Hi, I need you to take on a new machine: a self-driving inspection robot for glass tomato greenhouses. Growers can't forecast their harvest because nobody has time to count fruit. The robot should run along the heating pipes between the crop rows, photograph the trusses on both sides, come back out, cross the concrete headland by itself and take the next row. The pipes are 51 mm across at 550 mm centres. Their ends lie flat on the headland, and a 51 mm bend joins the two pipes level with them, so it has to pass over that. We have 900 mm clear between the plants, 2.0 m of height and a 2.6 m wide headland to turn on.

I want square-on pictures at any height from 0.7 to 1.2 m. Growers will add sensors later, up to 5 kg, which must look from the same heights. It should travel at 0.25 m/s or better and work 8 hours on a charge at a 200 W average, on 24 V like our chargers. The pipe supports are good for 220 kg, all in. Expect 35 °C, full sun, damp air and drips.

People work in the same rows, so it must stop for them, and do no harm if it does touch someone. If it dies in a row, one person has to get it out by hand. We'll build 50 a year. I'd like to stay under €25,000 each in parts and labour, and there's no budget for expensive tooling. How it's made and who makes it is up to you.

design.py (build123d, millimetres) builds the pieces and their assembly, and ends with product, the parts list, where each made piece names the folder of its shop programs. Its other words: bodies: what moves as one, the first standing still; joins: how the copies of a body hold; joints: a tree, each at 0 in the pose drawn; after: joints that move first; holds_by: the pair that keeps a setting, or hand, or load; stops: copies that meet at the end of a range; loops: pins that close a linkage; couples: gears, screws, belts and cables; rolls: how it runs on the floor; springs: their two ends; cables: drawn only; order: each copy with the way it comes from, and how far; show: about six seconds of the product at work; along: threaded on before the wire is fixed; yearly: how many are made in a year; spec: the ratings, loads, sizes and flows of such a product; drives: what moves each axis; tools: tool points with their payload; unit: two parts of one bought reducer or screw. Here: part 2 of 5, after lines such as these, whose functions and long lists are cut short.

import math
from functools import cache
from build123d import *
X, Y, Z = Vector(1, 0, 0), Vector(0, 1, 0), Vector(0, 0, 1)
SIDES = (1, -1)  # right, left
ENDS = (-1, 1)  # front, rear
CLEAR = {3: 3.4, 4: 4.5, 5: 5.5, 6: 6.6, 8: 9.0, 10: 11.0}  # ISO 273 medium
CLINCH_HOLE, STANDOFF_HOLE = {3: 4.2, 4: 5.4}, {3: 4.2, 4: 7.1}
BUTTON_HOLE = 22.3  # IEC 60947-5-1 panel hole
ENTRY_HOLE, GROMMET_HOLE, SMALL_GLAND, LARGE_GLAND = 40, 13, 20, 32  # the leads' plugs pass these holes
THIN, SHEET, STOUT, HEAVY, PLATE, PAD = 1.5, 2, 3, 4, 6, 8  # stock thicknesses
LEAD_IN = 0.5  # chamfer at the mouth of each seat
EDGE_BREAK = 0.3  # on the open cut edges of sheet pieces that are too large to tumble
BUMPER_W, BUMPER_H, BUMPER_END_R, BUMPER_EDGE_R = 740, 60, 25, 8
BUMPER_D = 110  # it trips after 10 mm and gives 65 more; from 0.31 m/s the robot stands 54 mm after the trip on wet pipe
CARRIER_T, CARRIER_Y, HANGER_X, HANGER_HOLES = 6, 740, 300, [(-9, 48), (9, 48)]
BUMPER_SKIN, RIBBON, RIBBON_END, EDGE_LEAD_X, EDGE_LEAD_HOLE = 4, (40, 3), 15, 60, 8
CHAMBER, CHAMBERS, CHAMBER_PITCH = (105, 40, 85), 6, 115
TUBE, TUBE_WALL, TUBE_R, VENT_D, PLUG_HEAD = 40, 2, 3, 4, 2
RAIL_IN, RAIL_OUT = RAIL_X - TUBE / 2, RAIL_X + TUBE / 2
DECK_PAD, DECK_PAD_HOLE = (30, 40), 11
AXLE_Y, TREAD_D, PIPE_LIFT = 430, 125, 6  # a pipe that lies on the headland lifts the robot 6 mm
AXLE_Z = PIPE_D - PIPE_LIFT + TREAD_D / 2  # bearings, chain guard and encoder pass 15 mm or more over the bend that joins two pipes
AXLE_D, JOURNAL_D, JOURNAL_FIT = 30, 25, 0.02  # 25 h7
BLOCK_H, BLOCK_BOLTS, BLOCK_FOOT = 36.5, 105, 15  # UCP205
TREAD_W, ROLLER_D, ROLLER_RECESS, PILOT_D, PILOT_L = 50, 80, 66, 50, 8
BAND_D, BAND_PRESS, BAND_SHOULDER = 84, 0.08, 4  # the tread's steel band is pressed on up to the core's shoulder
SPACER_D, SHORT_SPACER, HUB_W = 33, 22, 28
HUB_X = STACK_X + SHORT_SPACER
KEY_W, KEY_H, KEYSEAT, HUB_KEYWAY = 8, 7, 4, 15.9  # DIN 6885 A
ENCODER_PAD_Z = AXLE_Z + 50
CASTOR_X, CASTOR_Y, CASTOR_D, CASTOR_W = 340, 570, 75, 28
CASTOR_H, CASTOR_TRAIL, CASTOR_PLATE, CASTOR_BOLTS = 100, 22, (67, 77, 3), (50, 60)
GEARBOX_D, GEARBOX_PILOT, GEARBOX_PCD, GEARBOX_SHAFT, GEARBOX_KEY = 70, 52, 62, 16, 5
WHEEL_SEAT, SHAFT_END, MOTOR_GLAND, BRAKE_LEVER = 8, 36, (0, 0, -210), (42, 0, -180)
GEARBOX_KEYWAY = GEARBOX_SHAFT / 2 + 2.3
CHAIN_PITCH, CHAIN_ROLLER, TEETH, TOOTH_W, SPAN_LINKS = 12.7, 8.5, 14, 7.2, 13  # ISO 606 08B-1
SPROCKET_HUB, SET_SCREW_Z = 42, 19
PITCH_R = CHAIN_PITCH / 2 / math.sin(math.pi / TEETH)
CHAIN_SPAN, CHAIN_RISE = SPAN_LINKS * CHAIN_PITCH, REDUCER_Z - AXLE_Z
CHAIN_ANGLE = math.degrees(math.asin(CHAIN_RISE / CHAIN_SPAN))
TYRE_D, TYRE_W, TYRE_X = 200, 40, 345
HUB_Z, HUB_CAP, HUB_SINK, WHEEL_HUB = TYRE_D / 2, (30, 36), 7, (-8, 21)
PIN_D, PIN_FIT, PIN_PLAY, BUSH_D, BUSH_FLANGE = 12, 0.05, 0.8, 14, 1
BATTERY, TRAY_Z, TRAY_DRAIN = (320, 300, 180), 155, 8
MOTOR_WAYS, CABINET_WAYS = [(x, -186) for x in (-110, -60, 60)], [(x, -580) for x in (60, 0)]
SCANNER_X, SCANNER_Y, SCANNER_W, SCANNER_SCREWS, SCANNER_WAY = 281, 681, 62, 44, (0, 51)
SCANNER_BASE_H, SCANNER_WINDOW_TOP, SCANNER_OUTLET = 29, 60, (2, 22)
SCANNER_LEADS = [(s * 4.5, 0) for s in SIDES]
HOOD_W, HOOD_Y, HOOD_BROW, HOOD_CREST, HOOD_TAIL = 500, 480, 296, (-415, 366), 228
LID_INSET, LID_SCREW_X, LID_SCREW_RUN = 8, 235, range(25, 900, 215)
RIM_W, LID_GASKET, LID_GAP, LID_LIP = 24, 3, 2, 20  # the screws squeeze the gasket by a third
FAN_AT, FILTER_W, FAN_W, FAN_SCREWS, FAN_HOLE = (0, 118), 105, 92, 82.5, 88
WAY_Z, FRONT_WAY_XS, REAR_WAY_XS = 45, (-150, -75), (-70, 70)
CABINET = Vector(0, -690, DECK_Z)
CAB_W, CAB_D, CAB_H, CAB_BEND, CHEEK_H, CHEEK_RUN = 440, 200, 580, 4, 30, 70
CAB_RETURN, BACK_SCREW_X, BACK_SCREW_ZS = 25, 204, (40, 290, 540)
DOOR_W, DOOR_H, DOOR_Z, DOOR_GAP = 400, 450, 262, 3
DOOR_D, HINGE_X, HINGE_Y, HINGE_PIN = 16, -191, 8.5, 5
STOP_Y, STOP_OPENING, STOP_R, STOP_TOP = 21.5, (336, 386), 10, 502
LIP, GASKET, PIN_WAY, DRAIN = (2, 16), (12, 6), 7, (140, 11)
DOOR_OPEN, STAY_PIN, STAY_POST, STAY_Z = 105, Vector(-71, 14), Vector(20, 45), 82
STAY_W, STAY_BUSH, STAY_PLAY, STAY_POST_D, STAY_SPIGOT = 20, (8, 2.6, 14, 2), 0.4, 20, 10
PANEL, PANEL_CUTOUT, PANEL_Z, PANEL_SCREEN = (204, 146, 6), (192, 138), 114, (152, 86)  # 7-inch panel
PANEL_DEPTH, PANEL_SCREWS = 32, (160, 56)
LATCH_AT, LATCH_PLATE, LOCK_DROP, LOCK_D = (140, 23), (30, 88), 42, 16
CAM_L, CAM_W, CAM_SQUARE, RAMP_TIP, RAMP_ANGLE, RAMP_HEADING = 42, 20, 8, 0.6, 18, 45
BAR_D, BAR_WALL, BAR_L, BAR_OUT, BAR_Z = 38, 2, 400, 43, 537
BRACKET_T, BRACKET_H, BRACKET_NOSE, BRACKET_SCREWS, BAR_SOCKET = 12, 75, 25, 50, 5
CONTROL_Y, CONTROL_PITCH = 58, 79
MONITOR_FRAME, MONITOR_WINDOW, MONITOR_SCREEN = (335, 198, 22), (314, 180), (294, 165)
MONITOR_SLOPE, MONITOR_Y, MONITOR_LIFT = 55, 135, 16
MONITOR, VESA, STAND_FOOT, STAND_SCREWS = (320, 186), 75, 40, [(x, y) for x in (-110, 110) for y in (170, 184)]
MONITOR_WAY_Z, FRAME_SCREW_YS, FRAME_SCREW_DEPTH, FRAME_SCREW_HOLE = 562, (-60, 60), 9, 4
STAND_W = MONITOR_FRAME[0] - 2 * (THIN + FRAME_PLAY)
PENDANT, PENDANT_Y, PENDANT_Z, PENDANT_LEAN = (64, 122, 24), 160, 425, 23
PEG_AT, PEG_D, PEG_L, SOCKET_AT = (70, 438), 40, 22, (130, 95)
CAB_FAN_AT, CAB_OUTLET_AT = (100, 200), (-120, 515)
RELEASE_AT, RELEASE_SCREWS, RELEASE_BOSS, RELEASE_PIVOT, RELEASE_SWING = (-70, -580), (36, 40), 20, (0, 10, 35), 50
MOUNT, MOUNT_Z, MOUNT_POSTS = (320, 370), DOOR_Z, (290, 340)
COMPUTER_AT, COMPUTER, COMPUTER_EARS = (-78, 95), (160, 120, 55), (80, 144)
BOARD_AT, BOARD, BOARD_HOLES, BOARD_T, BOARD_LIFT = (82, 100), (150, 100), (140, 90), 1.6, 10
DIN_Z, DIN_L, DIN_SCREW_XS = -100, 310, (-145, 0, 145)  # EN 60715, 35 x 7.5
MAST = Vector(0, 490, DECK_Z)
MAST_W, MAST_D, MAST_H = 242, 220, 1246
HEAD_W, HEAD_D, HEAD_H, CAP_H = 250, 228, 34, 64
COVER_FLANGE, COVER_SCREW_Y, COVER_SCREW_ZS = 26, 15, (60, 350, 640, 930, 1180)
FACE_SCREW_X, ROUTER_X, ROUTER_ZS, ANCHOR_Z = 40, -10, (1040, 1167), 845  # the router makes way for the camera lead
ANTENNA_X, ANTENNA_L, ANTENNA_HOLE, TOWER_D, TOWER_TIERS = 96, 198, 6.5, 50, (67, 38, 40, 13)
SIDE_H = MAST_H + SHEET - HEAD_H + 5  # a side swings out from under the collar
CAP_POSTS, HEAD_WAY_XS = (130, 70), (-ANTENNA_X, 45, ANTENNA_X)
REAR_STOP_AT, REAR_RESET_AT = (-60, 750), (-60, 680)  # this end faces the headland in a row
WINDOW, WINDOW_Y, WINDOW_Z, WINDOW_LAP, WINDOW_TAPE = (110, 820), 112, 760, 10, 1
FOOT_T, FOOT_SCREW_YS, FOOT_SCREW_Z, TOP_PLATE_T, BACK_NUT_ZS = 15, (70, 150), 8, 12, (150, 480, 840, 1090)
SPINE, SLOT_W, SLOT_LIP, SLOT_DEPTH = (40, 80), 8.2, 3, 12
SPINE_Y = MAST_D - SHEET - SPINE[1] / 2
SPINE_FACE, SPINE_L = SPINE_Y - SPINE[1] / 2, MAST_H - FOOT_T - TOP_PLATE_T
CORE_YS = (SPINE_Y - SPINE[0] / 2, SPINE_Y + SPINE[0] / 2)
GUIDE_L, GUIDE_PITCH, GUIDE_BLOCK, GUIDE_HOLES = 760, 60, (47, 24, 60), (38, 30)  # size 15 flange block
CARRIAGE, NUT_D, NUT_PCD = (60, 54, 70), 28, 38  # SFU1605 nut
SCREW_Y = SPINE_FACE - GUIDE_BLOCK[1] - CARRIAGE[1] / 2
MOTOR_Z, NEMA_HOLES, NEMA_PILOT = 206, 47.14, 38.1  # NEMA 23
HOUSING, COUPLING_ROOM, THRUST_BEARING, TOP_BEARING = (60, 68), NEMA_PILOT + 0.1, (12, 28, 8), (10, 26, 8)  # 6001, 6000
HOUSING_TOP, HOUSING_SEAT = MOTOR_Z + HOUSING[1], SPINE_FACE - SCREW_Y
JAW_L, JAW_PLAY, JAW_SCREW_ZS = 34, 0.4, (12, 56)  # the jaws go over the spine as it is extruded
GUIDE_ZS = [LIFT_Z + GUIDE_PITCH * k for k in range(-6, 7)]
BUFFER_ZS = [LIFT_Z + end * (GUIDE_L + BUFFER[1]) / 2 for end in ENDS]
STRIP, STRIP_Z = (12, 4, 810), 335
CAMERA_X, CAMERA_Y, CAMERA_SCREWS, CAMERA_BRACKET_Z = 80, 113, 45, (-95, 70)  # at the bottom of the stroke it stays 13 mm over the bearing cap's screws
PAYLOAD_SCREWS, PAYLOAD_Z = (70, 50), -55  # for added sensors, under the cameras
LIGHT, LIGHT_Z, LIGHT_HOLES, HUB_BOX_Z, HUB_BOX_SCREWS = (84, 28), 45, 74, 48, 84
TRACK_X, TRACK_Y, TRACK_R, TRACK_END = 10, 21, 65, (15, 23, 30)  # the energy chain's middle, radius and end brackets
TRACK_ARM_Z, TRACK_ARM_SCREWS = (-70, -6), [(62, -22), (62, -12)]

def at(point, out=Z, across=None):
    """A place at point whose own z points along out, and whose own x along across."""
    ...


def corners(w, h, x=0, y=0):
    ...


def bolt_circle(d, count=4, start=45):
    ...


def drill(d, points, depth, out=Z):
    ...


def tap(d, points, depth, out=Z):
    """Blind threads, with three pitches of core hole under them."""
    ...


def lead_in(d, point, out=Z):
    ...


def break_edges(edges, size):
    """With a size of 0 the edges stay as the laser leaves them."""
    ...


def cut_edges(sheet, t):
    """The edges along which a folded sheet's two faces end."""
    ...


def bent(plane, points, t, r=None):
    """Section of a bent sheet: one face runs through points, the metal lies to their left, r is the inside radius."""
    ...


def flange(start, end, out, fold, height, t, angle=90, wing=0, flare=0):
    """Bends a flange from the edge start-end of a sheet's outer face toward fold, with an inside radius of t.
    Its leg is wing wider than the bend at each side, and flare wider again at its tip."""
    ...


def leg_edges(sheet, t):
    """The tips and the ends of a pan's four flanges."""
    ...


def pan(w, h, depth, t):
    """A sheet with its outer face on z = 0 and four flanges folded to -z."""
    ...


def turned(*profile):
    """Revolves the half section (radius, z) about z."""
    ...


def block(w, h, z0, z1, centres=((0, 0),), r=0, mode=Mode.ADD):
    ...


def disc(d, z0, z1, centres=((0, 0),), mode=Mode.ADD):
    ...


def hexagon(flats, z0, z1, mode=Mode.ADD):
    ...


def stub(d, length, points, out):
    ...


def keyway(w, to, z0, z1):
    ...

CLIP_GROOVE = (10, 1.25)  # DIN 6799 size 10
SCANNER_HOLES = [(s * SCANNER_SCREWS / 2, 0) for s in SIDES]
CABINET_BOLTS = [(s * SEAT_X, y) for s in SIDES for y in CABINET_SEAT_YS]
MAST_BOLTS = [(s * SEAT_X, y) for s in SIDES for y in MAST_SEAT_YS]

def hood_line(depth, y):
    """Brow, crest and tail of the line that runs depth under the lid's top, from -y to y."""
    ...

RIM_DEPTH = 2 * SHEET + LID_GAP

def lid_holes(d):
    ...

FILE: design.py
def make_hood_lid(edge_break=EDGE_BREAK):
    """Its two lips shed the water outside the end walls."""
    brow, crest, tail = hood_line(0, HOOD_Y + 1 + SHEET)
    with BuildPart() as lid:
        extrude(bent(Plane.YZ, [tail - Y * LID_LIP, tail, crest, brow, brow - Y * LID_LIP], SHEET, RIM_DEPTH), amount=HOOD_W / 2 - LID_INSET, both=True)
        break_edges(cut_edges(lid, SHEET), edge_break)
        lid_holes(CLEAR[4])
    return lid.part


# ---------------------------------------------------------------- Cabinet; origin: middle of its front edge on the deck

BAR_SCREWS = [(s * (BAR_L + BRACKET_T) / 2, BAR_Z + end * BRACKET_SCREWS / 2) for s in SIDES for end in ENDS]
BACK_SCREWS = [(s * BACK_SCREW_X, z) for s in SIDES for z in BACK_SCREW_ZS]
HOLDER_SCREWS = corners(30, 45, PENDANT_Y, PENDANT_Z + 38)
CONTROL_XS = [CONTROL_PITCH * k for k in range(-2, 3)]
CAB_IN = CAB_W / 2 - THIN


def vent_holes(place, t):
    """The opening and the screw holes of a 92 mm filter."""
    with Locations(place):
        Hole(FAN_HOLE / 2, t)
        with GridLocations(FAN_SCREWS, FAN_SCREWS, 2, 2):
            Hole(CLEAR[4] / 2, t)


def make_cabinet_shell(edge_break=EDGE_BREAK):
    """Front and sides in one wrap; the sides rise as cheeks beside the controls."""
    x, edge = CAB_W / 2, CAB_BEND + THIN
    path = [(CAB_RETURN - x, CAB_D), (-x, CAB_D), (-x, 0), (x, 0), (x, CAB_D), (x - CAB_RETURN, CAB_D)]
    with BuildPart() as shell:
        extrude(bent(Plane.XY, path, THIN, CAB_BEND), amount=CAB_H)
        with BuildSketch(*[Plane.YZ.offset(s * (x - THIN / 2)) for s in SIDES]) as cheek:
            Polygon((edge + 2, CAB_H), (CAB_D - edge - 2, CAB_H), (CAB_D - edge - 2, CAB_H + CHEEK_H), (CHEEK_RUN, CAB_H + CHEEK_H), align=None)
            fillet(cheek.vertices().group_by(Axis.Y)[-1], 12)
        extrude(amount=THIN / 2, both=True)
        with BuildSketch(Plane.XZ):
            with Locations((0, DOOR_Z)):
                RectangleRounded(DOOR_W + 2 * DOOR_GAP, DOOR_H + 2 * DOOR_GAP, 2)
        extrude(amount=-THIN, mode=Mode.SUBTRACT)
        break_edges(cut_edges(shell, THIN), edge_break)
        drill(CLEAR[5], [(x, 0, z) for x, z in BAR_SCREWS], THIN, Y)
        drill(CLINCH_HOLE[4], [(x, CAB_D, z) for x, z in BACK_SCREWS], THIN, Y)
        drill(CLINCH_HOLE[4], [(CAB_W / 2, *point) for point in HOLDER_SCREWS], THIN, X)
        drill(CLEAR[6], [(CAB_W / 2, *PEG_AT)], THIN, X)
        drill(BUTTON_HOLE, [(CAB_W / 2, *SOCKET_AT)], THIN, X)
        vent_holes(at((CAB_W / 2, *CAB_FAN_AT), X, Y), THIN)
    return shell.part


def cabinet_plan():
    with BuildSketch() as plan:
        with Locations((0, CAB_D / 2)):
            RectangleRounded(2 * CAB_IN, CAB_D - 2 * THIN, CAB_BEND)
        with Locations((0, CAB_D - THIN)):
            Rectangle(CAB_W - 2 * CAB_RETURN - 1, 2 * THIN)
    return plan.sketch


def make_cabinet_top():
    with BuildPart() as top:
        extrude(cabinet_plan(), amount=-SHEET)
        drill(BUTTON_HOLE, [(x, CONTROL_Y) for x in CONTROL_XS], SHEET)
        drill(CLEAR[4], STAND_SCREWS, SHEET)
    return top.part


def make_cabinet_floor():
    """The small holes drain the door's gutter and let the lower hinge pin be driven."""
    with BuildPart() as floor:
        extrude(cabinet_plan(), amount=HEAVY)
        drill(CLEAR[8], [(x, y - CABINET.Y) for x, y in CABINET_BOLTS], HEAVY)
        drill(ENTRY_HOLE, [(x, y - CABINET.Y) for x, y in CABINET_WAYS], HEAVY)
        drill(RELEASE_BOSS + 0.5, [(RELEASE_AT[0], RELEASE_AT[1] - CABINET.Y)], HEAVY)
        drill(4, corners(*RELEASE_SCREWS, RELEASE_AT[0], RELEASE_AT[1] - CABINET.Y), HEAVY)
        drill(PIN_WAY, [(HINGE_X, HINGE_Y), DRAIN], HEAVY)
        drill(STAY_SPIGOT + 0.4, [STAY_POST], HEAVY)
    return floor.part


def make_door_stop():
    """Closes a gutter round the door, carries the seal's lip and takes the latch cam; z = 0 is the door's middle."""
    front, top = THIN - STOP_Y, STOP_TOP - THIN - DOOR_Z
    with BuildPart() as stop:
        extrude(bent(Plane.YZ, [(front, top), (0, top), (0, HEAVY - DOOR_Z)], THIN), amount=CAB_IN, both=True)
        with BuildSketch(Plane.XZ):
            RectangleRounded(*STOP_OPENING, STOP_R)
        extrude(amount=-THIN, mode=Mode.SUBTRACT)
        with BuildSketch(Plane.XY.offset(top)):
            with Locations(*[(s * CAB_IN, front) for s in SIDES]):
                RegularPolygon(CAB_BEND, 4)
        extrude(amount=THIN, mode=Mode.SUBTRACT)
        drill(PIN_WAY, [(HINGE_X, HINGE_Y - STOP_Y, top)], THIN)
    return stop.part


LIP_SLIT = 0.4


def door_frame(inside, width):
    """A band round the door stop's opening that begins so far outside its edge."""
    w, h = STOP_OPENING
    with BuildSketch() as band:
        for grow, mode in ((inside + width, Mode.ADD), (inside, Mode.SUBTRACT)):
            RectangleRounded(w + 2 * grow, h + 2 * grow, STOP_R + grow, mode=mode)
    return band.sketch


def make_seal_lip():
    """A hoop of flat bar, whose edge presses into the door's gasket."""
    with BuildPart() as lip:
        extrude(door_frame(0, LIP[0]), amount=LIP[1])
        block(LIP_SLIT, 4 * LIP[0], 0, LIP[1], [(0, -STOP_OPENING[1] / 2)], mode=Mode.SUBTRACT)
    return lip.part


def make_door_gasket():
    """At its free thickness; the lip squeezes it by a third."""
    with BuildPart() as gasket:
        extrude(door_frame((LIP[0] - GASKET[0]) / 2, GASKET[0]), amount=-GASKET[1])
    return gasket.part


STAY_WAY = (STAY_POST - STAY_PIN).normalized()
STAY_SHUT = (STAY_POST - STAY_PIN).length
HINGE = Vector(HINGE_X, HINGE_Y)
STAY_OPEN = (STAY_POST - HINGE - (STAY_PIN - HINGE).rotate(Axis.Z, -DOOR_OPEN)).length


def make_door_stay():
    """The end of its slot stops the open door, so that hinges and shell take no leverage."""
    width, near, far = STAY_BUSH[0] + STAY_PLAY, round(STAY_SHUT - 5), round(STAY_OPEN - STAY_PLAY / 2, 1)
    with BuildPart() as stay:
        with BuildSketch():
            SlotCenterPoint((far / 2, 0), (0, 0), STAY_W)
            SlotCenterPoint(((near + far) / 2, 0), (near, 0), width, mode=Mode.SUBTRACT)
        extrude(amount=SHEET)
        drill(width, [(0, 0)], SHEET)
    return stay.part


def make_stay_lug():
    root = THIN - STAY_PIN.Y
    with BuildPart() as lug:
        with BuildSketch() as outline:
            Polygon((-40, root), (40, root), (40, root + 5), (8, 9), (-8, 9), (-40, root + 5), align=None)
            fillet(outline.vertices().group_by(Axis.Y)[-1], 8)
        extrude(amount=-HEAVY)
        drill(4, [(0, 0)], HEAVY)
    return lug.part


def make_stay_post():
    r, spigot, top = STAY_POST_D / 2, STAY_SPIGOT / 2, STAY_Z - HEAVY
    with BuildPart() as post:
        turned((0, -STOUT), (spigot - LEAD_IN, -STOUT), (spigot, LEAD_IN - STOUT), (spigot, 0), (r, 0), (r, top), (0, top))
        tap(4, [(0, 0, top)], 8)
    return post.part


def make_stay_bush():
    (d, length, rim, t), bore = STAY_BUSH, CLEAR[4] / 2
    with BuildPart() as bush:
        turned((bore, 0), (d / 2, 0), (d / 2, length), (rim / 2, length), (rim / 2, length + t), (bore, length + t))
    return bush.part


def make_hinge_lug():
    x0, x1, y0, y1 = -CAB_IN - HINGE_X, 12, THIN - HINGE_Y, STOP_Y - HINGE_Y
    with BuildPart() as lug:
        with BuildSketch() as outline:
            Polygon((x0, y0), (x1, y0), (x1, y1), (x0, y1), align=None)
            chamfer(outline.vertices().sort_by_distance((x0, y0))[0], CAB_BEND)
        extrude(amount=HEAVY)
        drill(HINGE_PIN, [(0, 0)], HEAVY)
    return lug.part


def make_cabinet_back(edge_break=EDGE_BREAK):
    with BuildPart() as back:
        with BuildSketch(Plane.XZ):
            with Locations((0, (CAB_H + 1) / 2)):
                RectangleRounded(CAB_W - 2 * CAB_BEND, CAB_H - 1, 4)
        extrude(amount=-SHEET)
        break_edges(back.edges().group_by(Axis.Y)[-1], edge_break)
        drill(CLEAR[4], [(x, 0, z) for x, z in BACK_SCREWS], SHEET, Y)
        drill(STANDOFF_HOLE[4], [(x, 0, z) for x, z in corners(*MOUNT_POSTS, y=MOUNT_Z)], SHEET, Y)
        drill(ENTRY_HOLE, [(x, 0, WAY_Z) for x in FRONT_WAY_XS], SHEET, Y)
        drill(GROMMET_HOLE, [(0, 0, MONITOR_WAY_Z)], SHEET, Y)
        vent_holes(at((CAB_OUTLET_AT[0], 0, CAB_OUTLET_AT[1]), Y, X), SHEET)
    return back.part


MOUNT_EARS = corners(*COMPUTER_EARS, *COMPUTER_AT)
DIN_SCREWS = [(x, DIN_Z) for x in DIN_SCREW_XS]


def make_mounting_plate():
    with BuildPart() as plate:
        with BuildSketch():
            RectangleRounded(*MOUNT, 6)
        extrude(amount=-SHEET)
        drill(CLEAR[4], corners(*MOUNT_POSTS), SHEET)
        drill(CLINCH_HOLE[4], MOUNT_EARS + DIN_SCREWS, SHEET)
        drill(STANDOFF_HOLE[3], corners(*BOARD_HOLES, *BOARD_AT), SHEET)
    return plate.part


def circuit_board(size, holes):
    with BuildPart() as board:
        with BuildSketch():
            Rectangle(*size)
        extrude(amount=BOARD_T)
        drill(3.2, holes, BOARD_T)
    return board.part


LIGHT_SCREWS = [(s * LIGHT_HOLES / 2, 0) for s in SIDES]


def make_interface_board():
    return circuit_board(BOARD, corners(*BOARD_HOLES))


def make_light_board():
    return circuit_board(LIGHT, LIGHT_SCREWS)


def make_door():
    """x to the right, y up, z out of the cabinet."""
    with BuildPart() as door:
        pan(DOOR_W, DOOR_H, DOOR_D, THIN)
        block(*PANEL_CUTOUT, -THIN, 0, [(0, PANEL_Z)], 1, Mode.SUBTRACT)
        drill(BUTTON_HOLE, [LATCH_AT], THIN)
        drill(LOCK_D + 0.3, [(LATCH_AT[0], LATCH_AT[1] - LOCK_DROP)], THIN)
        drill(HINGE_PIN + 0.3, [(HINGE_X, end * DOOR_H / 2, -HINGE_Y) for end in ENDS], THIN, Y)
    return door.part


def make_panel_clamp():
    """Screwed to the touch panel's back, its edge draws the bezel against the door."""
    with BuildPart() as clamp:
        extrude(bent(Plane.XZ, [(22, PANEL_DEPTH - THIN), (22, 0), (-10, 0)], SHEET), amount=40, both=True)
        drill(CLEAR[4], [(0, end * PANEL_SCREWS[1] / 2) for end in ENDS], SHEET)
    return clamp.part


RAMP_OUT = X.rotate(Axis.Z, RAMP_HEADING)
RAMP_EDGE = Vector(CAM_L - CAM_W / 2, 0, RAMP_TIP) + RAMP_OUT * CAM_W / 2


def make_latch_cam():
    """The ramp on its leading corner draws the door onto the seal."""
    run = STOUT / math.tan(math.radians(RAMP_ANGLE))
    with BuildPart() as cam:
        with BuildSketch():
            with Locations((CAM_L / 2 - CAM_W / 4, 0)):
                SlotOverall(CAM_L + CAM_W / 2, CAM_W)
            Rectangle(CAM_SQUARE + 0.2, CAM_SQUARE + 0.2, mode=Mode.SUBTRACT)
        extrude(amount=STOUT)
        with BuildSketch(Plane(RAMP_EDGE, x_dir=RAMP_OUT, z_dir=RAMP_OUT.cross(Z))):
            Polygon((run / 4, -STOUT / 4), (run / 4, STOUT), (-run, STOUT), align=None)
        extrude(amount=CAM_W, both=True, mode=Mode.SUBTRACT)
    return cam.part


def make_push_bar():
    with BuildPart() as bar:
        with BuildSketch(Plane.YZ):
            Circle(BAR_D / 2)
            Circle(BAR_D / 2 - BAR_WALL, mode=Mode.SUBTRACT)
        extrude(amount=BAR_L / 2 + BAR_SOCKET - 0.2, both=True)
    return bar.part


def make_bar_bracket():
    """x points away from the cabinet; z = 0 is the face with the bar's socket."""
    nose = BAR_OUT + BRACKET_NOSE
    with BuildPart() as bracket:
        with BuildSketch() as outline:
            Polygon((0, -BRACKET_H / 2), (nose, -BAR_D / 2), (nose, BAR_D / 2), (0, BRACKET_H / 2), align=None)
            fillet(outline.vertices().group_by(Axis.X)[-1], 22)
            fillet(outline.vertices().group_by(Axis.X)[0], 2)
        extrude(amount=BRACKET_T)
        drill(BAR_D + 0.2, [(BAR_OUT, 0, 0)], BAR_SOCKET)
        lead_in(BAR_D + 0.2, (BAR_OUT, 0, 0), -Z)
        tap(5, [(0, end * BRACKET_SCREWS / 2, BRACKET_T / 2) for end in ENDS], 12, -X)
    return bracket.part


SLOPE = math.radians(MONITOR_SLOPE)
UP_SLOPE, OFF_SLOPE = Vector(0, math.cos(SLOPE), math.sin(SLOPE)), Vector(0, -math.sin(SLOPE), math.cos(SLOPE))
MONITOR_CENTRE = Vector(0, MONITOR_Y, CAB_H + MONITOR_LIFT) + UP_SLOPE * MONITOR_FRAME[1] / 2
MONITOR_PLACE = at(MONITOR_CENTRE, OFF_SLOPE, X)
STAND_DEPTH = MONITOR_FRAME[2] + 1


def make_monitor_frame(edge_break=EDGE_BREAK):
    w, h, depth = MONITOR_FRAME
    with BuildPart() as frame:
        pan(w, h, depth, THIN)
        block(*MONITOR_WINDOW, -THIN, 0, r=3, mode=Mode.SUBTRACT)
        window = frame.faces().sort_by(Axis.Z)[-1].inner_wires()[0].edges()
        break_edges([*window, *leg_edges(frame, THIN)], edge_break)
        drill(FRAME_SCREW_HOLE, [(s * w / 2, y, -FRAME_SCREW_DEPTH) for s in SIDES for y in FRAME_SCREW_YS], THIN, X)
    return frame.part


def make_monitor_stand(edge_break=EDGE_BREAK):
    """In the monitor's own axes: the back of its case, two tabs for the frame, and a foot folded back on the cabinet."""
    x, h, back, tab = STAND_W / 2 - 2 * SHEET, MONITOR_FRAME[1], -STAND_DEPTH, 75
    heel = -(MONITOR_CENTRE.Z - CAB_H + back * OFF_SLOPE.Z) / UP_SLOPE.Z + 2 * SHEET / math.tan(SLOPE / 2)
    to_stand = MONITOR_PLACE.inverse()
    with BuildPart() as stand:
        with BuildSketch(Plane.XY.offset(back)):
            Polygon((-x, heel), (x, heel), (x, h / 2), (-x, h / 2), align=None)
        extrude(amount=-SHEET)
        flange((-x, heel, back), (x, heel, back), -Y, -Z, STAND_FOOT, SHEET, angle=180 - MONITOR_SLOPE)
        break_edges(cut_edges(stand, SHEET), edge_break)
        block(2 * x, 2 * tab, back - SHEET, back)  # the sheet runs on at full thickness into the tabs
        for s in SIDES:
            flange((s * x, -tab, back - SHEET), (s * x, tab, back - SHEET), X * s, Z, STAND_DEPTH + SHEET - 4, SHEET)
        drill(CLEAR[4], [(*point, back) for point in corners(VESA, VESA)], SHEET)  # VESA 75
        drill(20, [(0, 0, back)], SHEET)
        drill(CLINCH_HOLE[3], [(s * (x + 2 * SHEET), y, -FRAME_SCREW_DEPTH) for s in SIDES for y in FRAME_SCREW_YS], SHEET, X)
        foot = [to_stand * Pos(*point, CAB_H) for point in STAND_SCREWS]
        with Locations(*foot):
            Hole(CLINCH_HOLE[4] / 2, SHEET)
    return stand.part


LEAN = math.radians(PENDANT_LEAN)
DOWN_HOLDER, OFF_HOLDER = Vector(math.sin(LEAN), 0, -math.cos(LEAN)), Vector(math.cos(LEAN), 0, math.sin(LEAN))


def make_pendant_holder():
    """A steel leaf for the pendant's magnets; the origin is its knee."""
    toe = DOWN_HOLDER * PENDANT[1]
    with BuildPart() as holder:
        extrude(bent(Plane.XZ, [(0, 70), (0, 0), (toe.X, toe.Z)], STOUT), amount=25, both=True)
        drill(CLEAR[4], [(0, y - PENDANT_Y, z - PENDANT_Z) for y, z in HOLDER_SCREWS], STOUT, X)
    return holder.part


def make_lead_peg():
    """The pendant's coiled lead hangs over it."""
    r = PEG_D / 2
    with BuildPart() as peg:
        turned((0, 0), (r, 0), (r, PEG_L - 3), (r + 5, PEG_L - 3), (r + 5, PEG_L), (0, PEG_L))
        tap(6, [(0, 0, 0)], 16, -Z)
    return peg.part


# ---------------------------------------------------------------- Mast; origin: middle of its front edge on the deck

MAST_IN = MAST_W / 2 - SHEET
COVER_SCREWS = [(s, y, z) for y in (COVER_SCREW_Y, MAST_D - COVER_SCREW_Y) for s in SIDES for z in COVER_SCREW_ZS]
FOOT_SCREWS = [(s, y, FOOT_SCREW_Z) for s in SIDES for y in FOOT_SCREW_YS]
ROUTER_SCREWS = [(ROUTER_X + s * FACE_SCREW_X, z) for s in SIDES for z in ROUTER_ZS]
ANCHOR_SCREWS = [(s * FACE_SCREW_X, ANCHOR_Z) for s in SIDES]


def make_mast_side(edge_break=EDGE_BREAK):
    """With a camera window."""
    with BuildPart() as side:
        with BuildSketch(Plane.YZ):
            Rectangle(MAST_D, SIDE_H, align=Align.MIN)
            with Locations((WINDOW_Y, WINDOW_Z)):
                RectangleRounded(*WINDOW, 15, mode=Mode.SUBTRACT)
        extrude(amount=SHEET)
        break_edges(cut_edges(side, SHEET), edge_break)
        drill(CLEAR[4], [(0, y, z) for s, y, z in COVER_SCREWS + FOOT_SCREWS if s > 0], SHEET, X)
    return side.part


def mast_channel(y, s):
    """A wall at y that stands on the foot, with its flanges along s * y between the sides."""
    x, tip = s * MAST_IN, y + s * COVER_FLANGE
    extrude(bent(Plane.XY.offset(FOOT_T), [(-x, tip), (-x, y), (x, y), (x, tip)], SHEET), amount=MAST_H - FOOT_T - 1)
    drill(CLINCH_HOLE[4], [(side * MAST_IN, y + s * COVER_SCREW_Y, z) for side in SIDES for z in COVER_SCREW_ZS], SHEET, X)


def make_mast_back():
    with BuildPart() as back:
        mast_channel(MAST_D, -1)
        drill(CLEAR[5], [(0, MAST_D, z) for z in BACK_NUT_ZS], SHEET, Y)
        drill(BUTTON_HOLE, [(x, MAST_D, z) for x, z in (REAR_STOP_AT, REAR_RESET_AT)], SHEET, Y)
    return back.part


def make_mast_cover():
    with BuildPart() as cover:
        mast_channel(0, 1)
        drill(CLEAR[4], [(x, 0, z) for x, z in ROUTER_SCREWS + ANCHOR_SCREWS], SHEET, Y)
        drill(ENTRY_HOLE, [(x, 0, WAY_Z) for x in REAR_WAY_XS], SHEET, Y)
    return cover.part


def make_window():
    with BuildPart() as pane:
        with BuildSketch():
            RectangleRounded(WINDOW[0] + 2 * WINDOW_LAP, WINDOW[1] + 2 * WINDOW_LAP, 20)
        extrude(amount=STOUT)
    return pane.part


def make_window_gasket():
    """Double-sided foam tape."""
    with BuildPart() as gasket:
        with BuildSketch():
            RectangleRounded(WINDOW[0] + 2 * WINDOW_LAP, WINDOW[1] + 2 * WINDOW_LAP, 20)
            RectangleRounded(*WINDOW, 15, mode=Mode.SUBTRACT)
        extrude(amount=WINDOW_TAPE)
    return gasket.part


def make_mast_head():
    """The collar that closes the mast; the origin is the middle of its top face."""
    with BuildPart() as head:
        pan(HEAD_W, HEAD_D, HEAD_H, SHEET)
        drill(CLEAR[8], [(0, y - MAST_D / 2) for y in CORE_YS], SHEET)
        drill(CLINCH_HOLE[4], corners(*CAP_POSTS), SHEET)
        drill(GROMMET_HOLE, [(x, 0) for x in HEAD_WAY_XS], SHEET)
    return head.part


def make_mast_cap():
    """A flat top, two slopes of 45 degrees and two gables."""
    x, crown = HEAD_W / 2 - 2 * SHEET, HEAD_D / 2 - CAP_H
    y = crown - 2 * SHEET * math.tan(math.radians(22.5))
    with BuildPart() as cap:
        with BuildSketch():
            Rectangle(2 * x, 2 * y)
        extrude(amount=-SHEET)
        for s in SIDES:
            flange((-x, s * y, 0), (x, s * y, 0), Y * s, -Z, CAP_H * math.sqrt(2) - SHEET, SHEET, angle=45, wing=SHEET - 0.2)
            flange((s * x, -y, 0), (s * x, y, 0), X * s, -Z, CAP_H, SHEET, wing=2 * SHEET, flare=CAP_H - 2 * SHEET)
        drill(BUTTON_HOLE, [(0, 0)], SHEET)
        drill(ANTENNA_HOLE, [(s * ANTENNA_X, 0) for s in SIDES], SHEET)
        drill(CLEAR[4], corners(*CAP_POSTS), SHEET)
    return cap.part


# ---------------------------------------------------------------- Camera lift


def make_mast_foot():
    with BuildPart() as foot:
        with BuildSketch():
            with Locations((0, MAST_D / 2)):
                RectangleRounded(2 * MAST_IN, MAST_D, 2 * SHEET)
            with Locations((0, 80)):
                RectangleRounded(120, 90, 15, mode=Mode.SUBTRACT)
        extrude(amount=FOOT_T)
        drill(CLEAR[8], [(x, y - MAST.Y) for x, y in MAST_BOLTS], FOOT_T)
        with Locations(*[at((0, y, 0), -Z) for y in CORE_YS]):
            CounterSinkHole(CLEAR[8] / 2, 9, counter_sink_angle=90)
        for s, y, z in FOOT_SCREWS:
            tap(4, [(s * MAST_IN, y, z)], 12, X * s)
    return foot.part

def spine_section():
    """40 x 80 profile with six 8 mm T-slots."""
    w, d = SPINE[0] / 2, SPINE[1] / 2
    slot = [(SLOT_W / 2, 1), (SLOT_W / 2, -SLOT_LIP), (9.5, -SLOT_LIP), (9.5, -6.5), (4, -SLOT_DEPTH)]
    hollow = [(17.5, -8), (17.5, 8), (12, 8), (6.5, 13.5)]
    mouths = [Pos(0, d), Pos(0, -d) * Rot(0, 0, 180)] + [Pos(s * w, end * w) * Rot(0, 0, -90 * s) for s in SIDES for end in ENDS]
    with BuildSketch() as section:
        RectangleRounded(*SPINE, 3)
        with Locations(*mouths):
            Polygon(*[(-x, y) for x, y in slot], *slot[::-1], align=None, mode=Mode.SUBTRACT)
        right = [(x, -y) for x, y in hollow[:1:-1]] + hollow
        Polygon(*right, *[(-x, y) for x, y in right[::-1]], align=None, mode=Mode.SUBTRACT)
        with GridLocations(SPINE[0] - 10, SPINE[1] - 10, 2, 2):
            Circle(2.75, mode=Mode.SUBTRACT)
        with GridLocations(1, SPINE[0], 1, 2):
            Circle(3.4, mode=Mode.SUBTRACT)
    return section.sketch


def make_mast_spine():
    with BuildPart() as spine:
        extrude(spine_section(), amount=SPINE_L)
        drill(8, [(0, y - SPINE_Y, z) for y in CORE_YS for z in (0, SPINE_L)], 20)
    return spine.part


STRIP_ZS = [*BUFFER_ZS, *GUIDE_ZS]


def make_nut_strip():
    with BuildPart() as strip:
        with BuildSketch():
            Rectangle(STRIP[0], STRIP[1], align=(Align.CENTER, Align.MIN))
        extrude(amount=STRIP[2])
        drill(4, [(0, 0, z - STRIP_Z) for z in STRIP_ZS], STRIP[1], Y)
    return strip.part


def make_top_plate():
    """The origin is on the ball screw's axis; the bearing floats 1 mm each way in its seat."""
    front, back = -25, MAST_D - 2 * SHEET - SCREW_Y
    with BuildPart() as plate:
        with BuildSketch():
            with Locations((0, (front + back) / 2)):
                RectangleRounded(50, back - front, 8)
        extrude(amount=TOP_PLATE_T)
        with Locations((0, 0, TOP_PLATE_T)):
            CounterBoreHole(11, TOP_BEARING[1] / 2, TOP_BEARING[2] + 2)
        lead_in(TOP_BEARING[1], (0, 0, TOP_PLATE_T))
        drill(CLEAR[8], [(0, y - SCREW_Y) for y in CORE_YS], TOP_PLATE_T)
    return plate.part


NEMA_POINTS = corners(NEMA_HOLES, NEMA_HOLES)


COUPLING_Z, COUPLING_SCREW_ZS = 9, (13, 33)
JAW_SCREWS = [(s, CORE_YS[0] - SCREW_Y, z) for s in SIDES for z in JAW_SCREW_ZS]


def housing_plan():
    side = HOUSING[0]
    with BuildSketch() as plan:
        with Locations((0, -side / 2)):
            RectangleRounded(side, side / 2 + HOUSING_SEAT + JAW_L, 5, align=(Align.CENTER, Align.MIN))
    return plan.sketch


def make_bearing_housing():
    """One block carries the screw's two bearings and the motor. Its milled seat lies on the spine's face, as the guide does,
    and its jaws are screwed to the spine's sides. The cross holes reach the coupling's clamp screws."""
    side, height = HOUSING
    seat = 2 * THRUST_BEARING[2]
    with BuildPart() as housing:
        extrude(housing_plan(), amount=height)
        block(SPINE[0] + JAW_PLAY, JAW_L, 0, height, [(0, HOUSING_SEAT + JAW_L / 2)], mode=Mode.SUBTRACT)
        drill(CLEAR[6], [(0, y, z) for s, y, z in JAW_SCREWS if s > 0], side, X)
        drill(COUPLING_ROOM, [(0, 0, 0)], height - seat - 4)
        with Locations((0, 0, height)):
            CounterBoreHole(12, THRUST_BEARING[1] / 2, seat)
        lead_in(THRUST_BEARING[1], (0, 0, height))
        tap(5, NEMA_POINTS, 13, -Z)
        tap(5, [(*point, height) for point in NEMA_POINTS], 13)
        drill(10, [(0, -side / 2, z) for z in COUPLING_SCREW_ZS], side / 2, Y)
    return housing.part


def make_bearing_cap():
    with BuildPart() as cap:
        with BuildSketch():
            RectangleRounded(HOUSING[0], HOUSING[0], 5)
            Circle(12, mode=Mode.SUBTRACT)
        extrude(amount=STOUT)
        drill(CLEAR[5], NEMA_POINTS, STOUT)
    return cap.part


def make_carriage():
    w, d, h = CARRIAGE
    with BuildPart() as carriage:
        with BuildSketch():
            RectangleRounded(w, d, 3)
            Circle((NUT_D + 0.1) / 2, mode=Mode.SUBTRACT)
        extrude(amount=h / 2, both=True)
        lead_in(NUT_D + 0.1, (0, 0, -h / 2), -Z)
        tap(5, [(*point, -h / 2) for point in bolt_circle(NUT_PCD)], 11, -Z)
        drill(CLEAR[5], [(x, 0, z) for x, z in corners(*GUIDE_HOLES)], d, Y)
    return carriage.part


CAMERA_WEB_Y = SCREW_Y - CARRIAGE[1] / 2 - STOUT
WEB_SCREWS = [(s * HUB_BOX_SCREWS / 2, HUB_BOX_Z) for s in SIDES] + TRACK_ARM_SCREWS


def make_camera_bracket():
    """In the mast's x and y; z = 0 is the cameras' height."""
    x, y, (z0, z1) = CAMERA_X, CAMERA_WEB_Y, CAMERA_BRACKET_Z
    with BuildPart() as bracket:
        extrude(bent(Plane.XY.offset(z0), [(-x, CAMERA_Y + 48), (-x, y), (x, y), (x, CAMERA_Y + 48)], STOUT), amount=z1 - z0)
        drill(CLEAR[5], [(u, y, z) for u, z in corners(*GUIDE_HOLES)], STOUT, Y)
        drill(CLINCH_HOLE[3], [(u, y, z) for u, z in WEB_SCREWS], STOUT, Y)
        drill(CLEAR[3], [(s * x, CAMERA_Y + end * CAMERA_SCREWS / 2, 0) for s in SIDES for end in ENDS], STOUT, X)
        drill(CLINCH_HOLE[3], [(s * x, CAMERA_Y + end * LIGHT_HOLES / 2, LIGHT_Z) for s in SIDES for end in ENDS], STOUT, X)
        drill(CLINCH_HOLE[4], [(s * x, CAMERA_Y + u, z) for s in SIDES for u, z in corners(*PAYLOAD_SCREWS, y=PAYLOAD_Z)], STOUT, X)
    return bracket.part


TRACK_FACES = [TRACK_X + s * (TRACK_R + TRACK_END[0] / 2) for s in ENDS]  # the backs of the fixed and of the moving end
TRACK_END_Z, TRACK_END_SCREWS = TRACK_ARM_Z[0] + TRACK_END[2] / 2, [(0, end * 8) for end in ENDS]


def make_cable_anchor():
    """Holds the energy chain's fixed end."""
    x = TRACK_FACES[0] - SHEET
    with BuildPart() as anchor:
        extrude(bent(Plane.XY, [(x, TRACK_Y + 12), (x, SHEET), (FACE_SCREW_X + 10, SHEET)], SHEET), amount=TRACK_END[2] / 2, both=True)
        drill(CLINCH_HOLE[4], [(s * FACE_SCREW_X, SHEET, 0) for s in SIDES], SHEET, Y)
        drill(CLEAR[3], [(x, TRACK_Y + y, z) for y, z in TRACK_END_SCREWS], SHEET, X)
    return anchor.part


def make_chain_arm():
    """Reaches forward from the camera bracket to the energy chain's moving end."""
    x, (z0, z1) = TRACK_FACES[1] + SHEET, TRACK_ARM_Z
    with BuildPart() as arm:
        extrude(bent(Plane.XY.offset(z0), [(x, TRACK_Y - 12), (x, CAMERA_WEB_Y), (x - 32, CAMERA_WEB_Y)], SHEET), amount=z1 - z0)
        drill(CLEAR[3], [(u, CAMERA_WEB_Y, z) for u, z in TRACK_ARM_SCREWS], SHEET, Y)
        drill(CLEAR[3], [(x, TRACK_Y + y, TRACK_END_Z + z) for y, z in TRACK_END_SCREWS], SHEET, X)
    return arm.part


# ---------------------------------------------------------------- Standard fasteners

HEADS = {"ISO4762": {3: (5.5, 3), 4: (7, 4), 5: (8.5, 5), 6: (10, 6), 8: (13, 8), 10: (16, 10)},
         "ISO7380": {3: (5.7, 1.65), 4: (7.6, 2.2), 5: (9.5, 2.75), 6: (10.5, 3.3)},
         "ISO10642": {4: (8.96, 2.48), 8: (17.92, 4.96)}}
WASHERS = {5: (5.3, 10, 1), 6: (6.4, 12, 1.6), 8: (8.4, 16, 1.6), 10: (10.5, 20, 2)}
DECK_WASHER = (18, 6.4, 1.6)  # ISO 7093 M6


@cache
def make_screw(name):
    standard, size = name.split()
    d, length = map(int, size[1:].split("x"))
    r, lead = d / 2, min(0.12 * d, 0.6)
    shank = [(0, -length), (r - lead, -length), (r, lead - length)]
    head, high = HEADS.get(standard, {}).get(d, (d, 0))
    with BuildPart() as screw:
        if standard == "ISO4762":
            turned(*shank, (r, 0), (head / 2, 0), (head / 2, 0.9 * high), (0.45 * head, high), (0, high))
            hexagon(0.8 * d, 0.45 * high, high, Mode.SUBTRACT)
        elif standard == "ISO7380":
            with BuildSketch(Plane.XZ):
                with BuildLine():
                    Polyline((0.22 * head, high), (0, high), *shank, (r, 0), (head / 2, 0), (head / 2, 0.15 * high))
                    ThreePointArc((head / 2, 0.15 * high), (0.39 * head, 0.65 * high), (0.22 * head, high))
                make_face()
            revolve(axis=Axis.Z)
            hexagon(0.6 * d, 0.4 * high, high, Mode.SUBTRACT)
        elif standard == "ISO10642":
            turned(*shank, (r, -high), (head / 2, 0), (0, 0))
            hexagon(0.6 * d, -0.7 * high, 0, Mode.SUBTRACT)
        else:
            turned(*shank, (r, 0), (0, 0))
            hexagon(0.5 * d, -0.5 * d, 0, Mode.SUBTRACT)
    return screw.part


@cache
def make_sleeve(outside, bore, length):
    """Washers, standoffs, bearing rings and spring pins."""
    with BuildPart() as sleeve:
        disc(outside, 0, length)
        drill(bore, [(0, 0)], length)
    return sleeve.part


def make_washer(d):
    bore, outside, t = WASHERS[d]
    return make_sleeve(outside, bore, t)


@cache
def make_thin_nut(flats, d, high):
    with BuildPart() as nut:
        hexagon(flats, 0, high)
        drill(d, [(0, 0)], high)
    return nut.part


@cache
def make_clinch_nut(d):
    r, shank, (body, high) = d / 2, CLINCH_HOLE[d] / 2, {3: (3.15, 1.5), 4: (3.95, 2)}[d]
    with BuildPart() as nut:
        turned((r, -0.9), (shank, -0.9), (shank, 0), (body, 0), (body, high), (r, high))
    return nut.part


def make_slot_nut(d):
    """Its sprung ball presses on the slot's floor, so it stays where it is pushed."""
    with BuildPart() as nut:
        block(12, 22, 0, 5, [(0, 4)], 1)
        drill(d, [(0, 0)], 5)
        disc(5.4, 5, 7, [(0, 9)])
        with Locations((0, 9, SLOT_DEPTH - SLOT_LIP - 2.5)):
            Sphere(2.5)
    return nut.part


def make_tube_plug():
    with BuildPart() as plug:
        block(TUBE, TUBE, 0, PLUG_HEAD, r=TUBE_R)
        block(TUBE - 2 * TUBE_WALL, TUBE - 2 * TUBE_WALL, -12, 0, r=TUBE_R - TUBE_WALL)
        block(TUBE - 8, TUBE - 8, -12, 0, r=1, mode=Mode.SUBTRACT)
    return plug.part


def make_cap_spacer():
    with BuildPart() as spacer:
        hexagon(7, 0, CAP_H - SHEET)
        disc(4, -6, 0)
        drill(4, [(0, 0, CAP_H - SHEET)], 10)
    return spacer.part


def make_key(length):
    with BuildPart() as key:
        with BuildSketch(Plane((0, 0, 0), x_dir=Z, z_dir=X)):
            SlotOverall(length - 0.1, KEY_W)
        extrude(amount=KEY_H)
    return key.part


def make_e_clip():
    with BuildPart() as clip:
        with BuildSketch():
            Circle(10)
            Circle(CLIP_GROOVE[0] / 2, mode=Mode.SUBTRACT)
            Polygon((0, -4.2), (12, -4.2), (12, 4.2), (0, 4.2), align=None, mode=Mode.SUBTRACT)
        extrude(amount=1.2)
    return clip.part


def make_cable_gland(d, bore, ways):
    """Its two halves close round leads that have their plugs on; the split isn't drawn"""
    r = d / 2
    with BuildPart() as gland:
        turned((0, -8), (r, -8), (r, 0), (r + 1, 0), (r + 1, 15), (r - 1, 19), (0, 19))
        hexagon(d + 4, 0, 4)
        hexagon(d + 4, 8, 14)
        drill(bore, ways, 19)
    return gland.part


ENTRY_WAYS, WAY_D = [(0, 0), *bolt_circle(21, 6, 0)], 8.4  # the inserts that fit each way to its cable, or close it, aren't drawn


def make_grommet(hole, lip, wall, ways):
    """For a wall between z = -wall and 0."""
    r, out = hole / 2, hole / 2 + lip
    with BuildPart() as grommet:
        turned((0, 3), (out - 1, 3), (out, 0), (r, 0), (r, -wall), (out, -wall), (out - 1, -wall - 3), (0, -wall - 3))
        for way in ways:
            drill(WAY_D, [way], wall + 3)
    return grommet.part


def make_lead_bush():
    """Lines the hole for the bumper's lead in its carrier."""
    r = EDGE_LEAD_HOLE / 2
    with BuildPart() as bush:
        turned((2.5, 1.5), (r + 2, 1.5), (r + 2, 0), (r, 0), (r, -CARRIER_T), (2.5, -CARRIER_T))
    return bush.part


def make_hood_entry():
    """Stands on the deck round a loom; the notch of the hood's wall slides down its groove."""
    with BuildPart() as entry:
        for width, z0, z1 in ((ENTRY_HOLE + 8, 0, 3), (ENTRY_HOLE, -SHEET, 0), (ENTRY_HOLE + 8, -SHEET - 3, -SHEET)):
            disc(width, z0, z1)
            block(width, WAY_Z, z0, z1, [(0, -WAY_Z / 2)])
        drill(WAY_D, ENTRY_WAYS, SHEET + 3)
    return entry.part


# ---------------------------------------------------------------- Bought running gear


def make_pillow_block():
    """UCP205; its foot faces +x, and the grease nipple stands at 45 degrees, within the housing's height."""
    with BuildPart() as housing:
        block(BLOCK_FOOT, 140, -19, 19, [(BLOCK_H - BLOCK_FOOT / 2, 0)], 2)
        with BuildSketch():
            Circle(34.5)
            Polygon((0, -34.5), (BLOCK_H - 5, -40), (BLOCK_H - 5, 40), (0, 34.5), align=None)
        extrude(amount=12.5, both=True)
        drill(52, [(0, 0, z) for z in (-12.5, 12.5)], 4)
        drill(34.2, [(0, 0)], 20)
        drill(13, [(BLOCK_H, end * BLOCK_BOLTS / 2, 0) for end in ENDS], BLOCK_FOOT, X)
        stub(6, 8, [(-24, 24, 0)], Y - X)
    return housing.part


def sprocket(bore, key_w, key_to, phase):
    """The teeth lie at z = 0, the keyway toward +x."""
    with BuildPart() as wheel:
        with BuildSketch():
            Circle(PITCH_R + 2.2)
            with PolarLocations(PITCH_R, TEETH, start_angle=phase):
                Circle(CHAIN_ROLLER / 2 + 0.05, mode=Mode.SUBTRACT)
                Polygon((-2, -3.8), (3, -6), (3, 6), (-2, 3.8), align=None, mode=Mode.SUBTRACT)
        extrude(amount=TOOTH_W)
        disc(SPROCKET_HUB, 0, HUB_W)
        drill(bore, [(0, 0)], HUB_W)
        keyway(key_w, key_to, 0, HUB_W)
    return wheel.part


def make_axle_sprocket():
    return sprocket(JOURNAL_D, KEY_W, HUB_KEYWAY, CHAIN_ANGLE)


def make_motor_sprocket():
    with BuildPart() as wheel:
        add(sprocket(GEARBOX_SHAFT, GEARBOX_KEY, GEARBOX_KEYWAY, -CHAIN_ANGLE))
        drill(6, [(SPROCKET_HUB / 2, 0, SET_SCREW_Z)], 13, X)
    return wheel.part


def make_chain():
    """From the axle's sprocket at the origin along +x; z = 0 is the middle of the teeth."""
    half = [math.radians(90 + 360 * k / TEETH) for k in range(TEETH // 2)]
    one_side = [(PITCH_R * math.cos(a), PITCH_R * math.sin(a)) for a in half] + [(CHAIN_PITCH * k, -PITCH_R) for k in range(SPAN_LINKS)]
    pins = one_side + [(CHAIN_SPAN - x, -y) for x, y in one_side]
    with BuildPart() as chain:
        with BuildSketch(*[Plane.XY.offset(s * 5.5) for s in SIDES]):
            with Locations((CHAIN_SPAN / 2, 0)):
                SlotCenterToCenter(CHAIN_SPAN, 2 * PITCH_R + 11)
                SlotCenterToCenter(CHAIN_SPAN, 2 * PITCH_R - 11, mode=Mode.SUBTRACT)
        extrude(amount=1.6, both=True)
        disc(CHAIN_ROLLER, -4, 4, pins)
        disc(4.4, -8.5, 8.5, pins)
    return chain.part


def make_gearmotor():
    """z = 0 is the mounting face; the boss at +x takes the Bowden cable that lifts the brake."""
    with BuildPart() as unit:
        disc(GEARBOX_PILOT - 0.04, 0, 5)
        disc(GEARBOX_D, -62, 0)
        block(60, 60, -80, -62, r=4)
        block(60, 60, -165, -80, r=8)
        disc(56, -195, -165)
        disc(20, MOTOR_GLAND[2], -195)
        stub(14, 18, [BRAKE_LEVER], -X)
        drill(25.2, [(0, 0, 5)], 42)
        drill(5, bolt_circle(GEARBOX_PCD), 8)
    return unit.part


def make_gearbox_output():
    with BuildPart() as shaft:
        disc(25, -36, WHEEL_SEAT)
        disc(GEARBOX_SHAFT - 0.02, WHEEL_SEAT, SHAFT_END)
        block(GEARBOX_KEY, GEARBOX_KEY, WHEEL_SEAT + 2, SHAFT_END - 2, [(GEARBOX_SHAFT / 2 - 0.5, 0)])
        drill(5, [(0, 0, SHAFT_END)], 12.5)
    return shaft.part


def make_tread_band():
    with BuildPart() as band:
        disc(BAND_D, -TREAD_W, 0)
        drill(ROLLER_D - BAND_PRESS, [(0, 0)], TREAD_W)
        lead_in(ROLLER_D - BAND_PRESS, (0, 0, -TREAD_W), -Z)
    return band.part


def make_roller_tread():
    with BuildPart() as tread:
        disc(TREAD_D, -TREAD_W, 0)
        chamfer(tread.edges().filter_by(GeomType.CIRCLE), 2)
        drill(BAND_D, [(0, 0)], TREAD_W)
    return tread.part


CASTOR_AXLE = Vector(0, CASTOR_TRAIL, CASTOR_D / 2 - CASTOR_H)


def make_castor_plate():
    """z = 0 is its top face, on the swivel's axis. The box at -y holds the sprung roller that runs on the fork's cam and turns a free wheel to +y."""
    w, l, t = CASTOR_PLATE
    with BuildPart() as plate:
        block(w, l, -t, 0, r=6)
        disc(50, -10, -t)
        block(22, 10, -18, -t, [(0, -33.1)], 2)
        drill(12.1, [(0, 0, -10)], 8)
        drill(CLEAR[6], corners(*CASTOR_BOLTS), t)
    return plate.part


def make_castor_fork():
    y, z, gap = CASTOR_AXLE.Y, CASTOR_AXLE.Z, CASTOR_W / 2 + 0.5
    with BuildPart() as fork:
        disc(56, -18, -10.1)
        disc(12, -10.1, -2.1)
        with BuildSketch(*[Plane.YZ.offset(s * (gap + 1.25)) for s in SIDES]) as leg:
            Polygon((-20, -14), (y - 10, z - 10), (y + 13, z - 10), (20, -14), align=None)
            fillet(leg.vertices().group_by(Axis.Y)[0], 8)
        extrude(amount=1.25, both=True)
        stub(10, 2 * gap + 9, [CASTOR_AXLE - X * (gap + 4.5)], X)
    return fork.part


def make_castor_wheel():
    with BuildPart() as wheel:
        disc(CASTOR_D, -CASTOR_W / 2, CASTOR_W / 2)
        fillet(wheel.edges().filter_by(GeomType.CIRCLE), 4)
        drill(10.1, [(0, 0)], CASTOR_W)
    return wheel.part


def make_wheel_centre():
    bore, rim, (inner, outer) = GEARBOX_SHAFT / 2, TYRE_D / 2 - 15, WHEEL_HUB
    with BuildPart() as centre:
        turned((bore, inner), (18, inner), (20, 12), (rim - 8, 12), (rim - 6, 0), (rim, 0), (rim, TYRE_W), (rim - 6, TYRE_W), (rim - 8, 20),
               (20, 20), (18, outer), (bore, outer))
        keyway(GEARBOX_KEY, GEARBOX_KEYWAY, inner, outer)
    return centre.part


def make_tyre():
    with BuildPart() as tyre:
        disc(TYRE_D, 0, TYRE_W)
        fillet(tyre.edges().filter_by(GeomType.CIRCLE), 5)
        drill(TYRE_D - 30, [(0, 0)], TYRE_W)
    return tyre.part


def make_pivot_bush():
    with BuildPart() as bush:
        turned((PIN_D / 2, BUSH_FLANGE), (10, BUSH_FLANGE), (10, 0), (BUSH_D / 2, 0), (BUSH_D / 2, -11), (PIN_D / 2, -11))
    return bush.part


def make_encoder():
    """Its torque arm reaches up to a pad on the bearing post."""
    top, back = ENCODER_PAD_Z - AXLE_Z, RAIL_OUT + DECK_PAD_HOLE - HUB_X
    with BuildPart() as encoder:
        disc(80, 1, 21)
        block(top - 20, 30, 1, 3, [(10 + top / 2, 45)])
        block(2, 16, back - 5.8, 3, [(top - 1, BLOCK_BOLTS / 2)])
        drill(CLEAR[6], [(top, BLOCK_BOLTS / 2, back)], 3, X)
        drill(36.2, [(0, 0)], 22)
        stub(10, 12, [(0, 39, 11)], Y)
    return encoder.part


def make_encoder_hub():
    with BuildPart() as hub:
        add(make_sleeve(36, JOURNAL_D, HUB_W))
        keyway(KEY_W, HUB_KEYWAY, 0, HUB_W)
    return hub.part


def make_pipe_detector():
    with BuildPart() as sensor:
        disc(18, 0, 62)
        disc(12, 62, 72)
    return sensor.part


def ribbon_band(mode):
    """Just under the cushion's skin, along its face and round both corners."""
    (height, t), x, y = RIBBON, BUMPER_W / 2 - BUMPER_SKIN, BUMPER_SKIN - BUMPER_D
    path = [(-x, -RIBBON_END), (-x, y), (x, y), (x, -RIBBON_END)]
    extrude(bent(Plane.XY.offset(BUMPER_H / 2), path, t, BUMPER_END_R - BUMPER_SKIN - t), amount=height / 2, both=True, mode=mode)


def make_ribbon_switch():
    with BuildPart() as ribbon:
        ribbon_band(Mode.ADD)
    return ribbon.part


def make_bumper_cushion():
    """A web of foam backs the switch; the chambers behind it fold while the robot stops."""
    w, h, depth = CHAMBER
    with BuildPart() as cushion:
        with BuildSketch() as plan:
            Rectangle(BUMPER_W, BUMPER_D, align=(Align.CENTER, Align.MAX))
            fillet(plan.vertices().group_by(Axis.Y)[0], BUMPER_END_R)
        extrude(amount=BUMPER_H)
        rims = cushion.edges().group_by(Axis.Z)
        fillet([edge for edge in rims[0] + rims[-1] if edge.center().Y < -1], BUMPER_EDGE_R)
        with BuildSketch(Plane.XZ):
            with Locations((0, BUMPER_H / 2)):
                with GridLocations(CHAMBER_PITCH, 1, CHAMBERS, 1):
                    RectangleRounded(w, h, BUMPER_EDGE_R)
        extrude(amount=depth, mode=Mode.SUBTRACT)
        ribbon_band(Mode.SUBTRACT)
        drill(EDGE_LEAD_HOLE, [(EDGE_LEAD_X, 0, BUMPER_H / 2)], BUMPER_D - BUMPER_SKIN - 1, Y)
    return cushion.part


# ---------------------------------------------------------------- Bought electrics


def make_scanner_base():
    reach, z = SCANNER_OUTLET
    with BuildPart() as base:
        block(SCANNER_W, SCANNER_W, 0, SCANNER_BASE_H, r=6)
        drill(4, SCANNER_HOLES, 8)
        stub(8, reach, [(SCANNER_WAY[0] + x, SCANNER_W / 2, z) for x, _ in SCANNER_LEADS], Y)
    return base.part


def blind_quarter(mode):
    """The head's opaque back, toward +y."""
    with BuildSketch(Plane.XY.offset(SCANNER_BASE_H)) as quarter:
        Circle(30)
        Polygon((0, 0), (SCANNER_W, SCANNER_W), (-SCANNER_W, SCANNER_W), align=None, mode=Mode.INTERSECT)
    extrude(quarter.sketch, amount=SCANNER_WINDOW_TOP - SCANNER_BASE_H, mode=mode)


def make_scanner_optics():
    """Its window spans 135 degrees to each side of -y."""
    with BuildPart() as optics:
        turned((0, SCANNER_BASE_H), (28, SCANNER_BASE_H), (29.5, SCANNER_WINDOW_TOP), (0, SCANNER_WINDOW_TOP))
        blind_quarter(Mode.SUBTRACT)
    return optics.part


def make_scanner_crown():
    with BuildPart() as crown:
        turned((0, SCANNER_WINDOW_TOP), (30, SCANNER_WINDOW_TOP), (30, 68), (28, 70), (0, 70))
        blind_quarter(Mode.ADD)
    return crown.part


def make_battery():
    w, l, h = BATTERY
    with BuildPart() as pack:
        block(w, l, 0, h, r=10)
        for s in SIDES:
            block(30, 30, h, h + 24, [(s * 100, -110)], 4)
            block(14, 110, h - 22, h, [(s * 140, 20)], 5, Mode.SUBTRACT)
    return pack.part
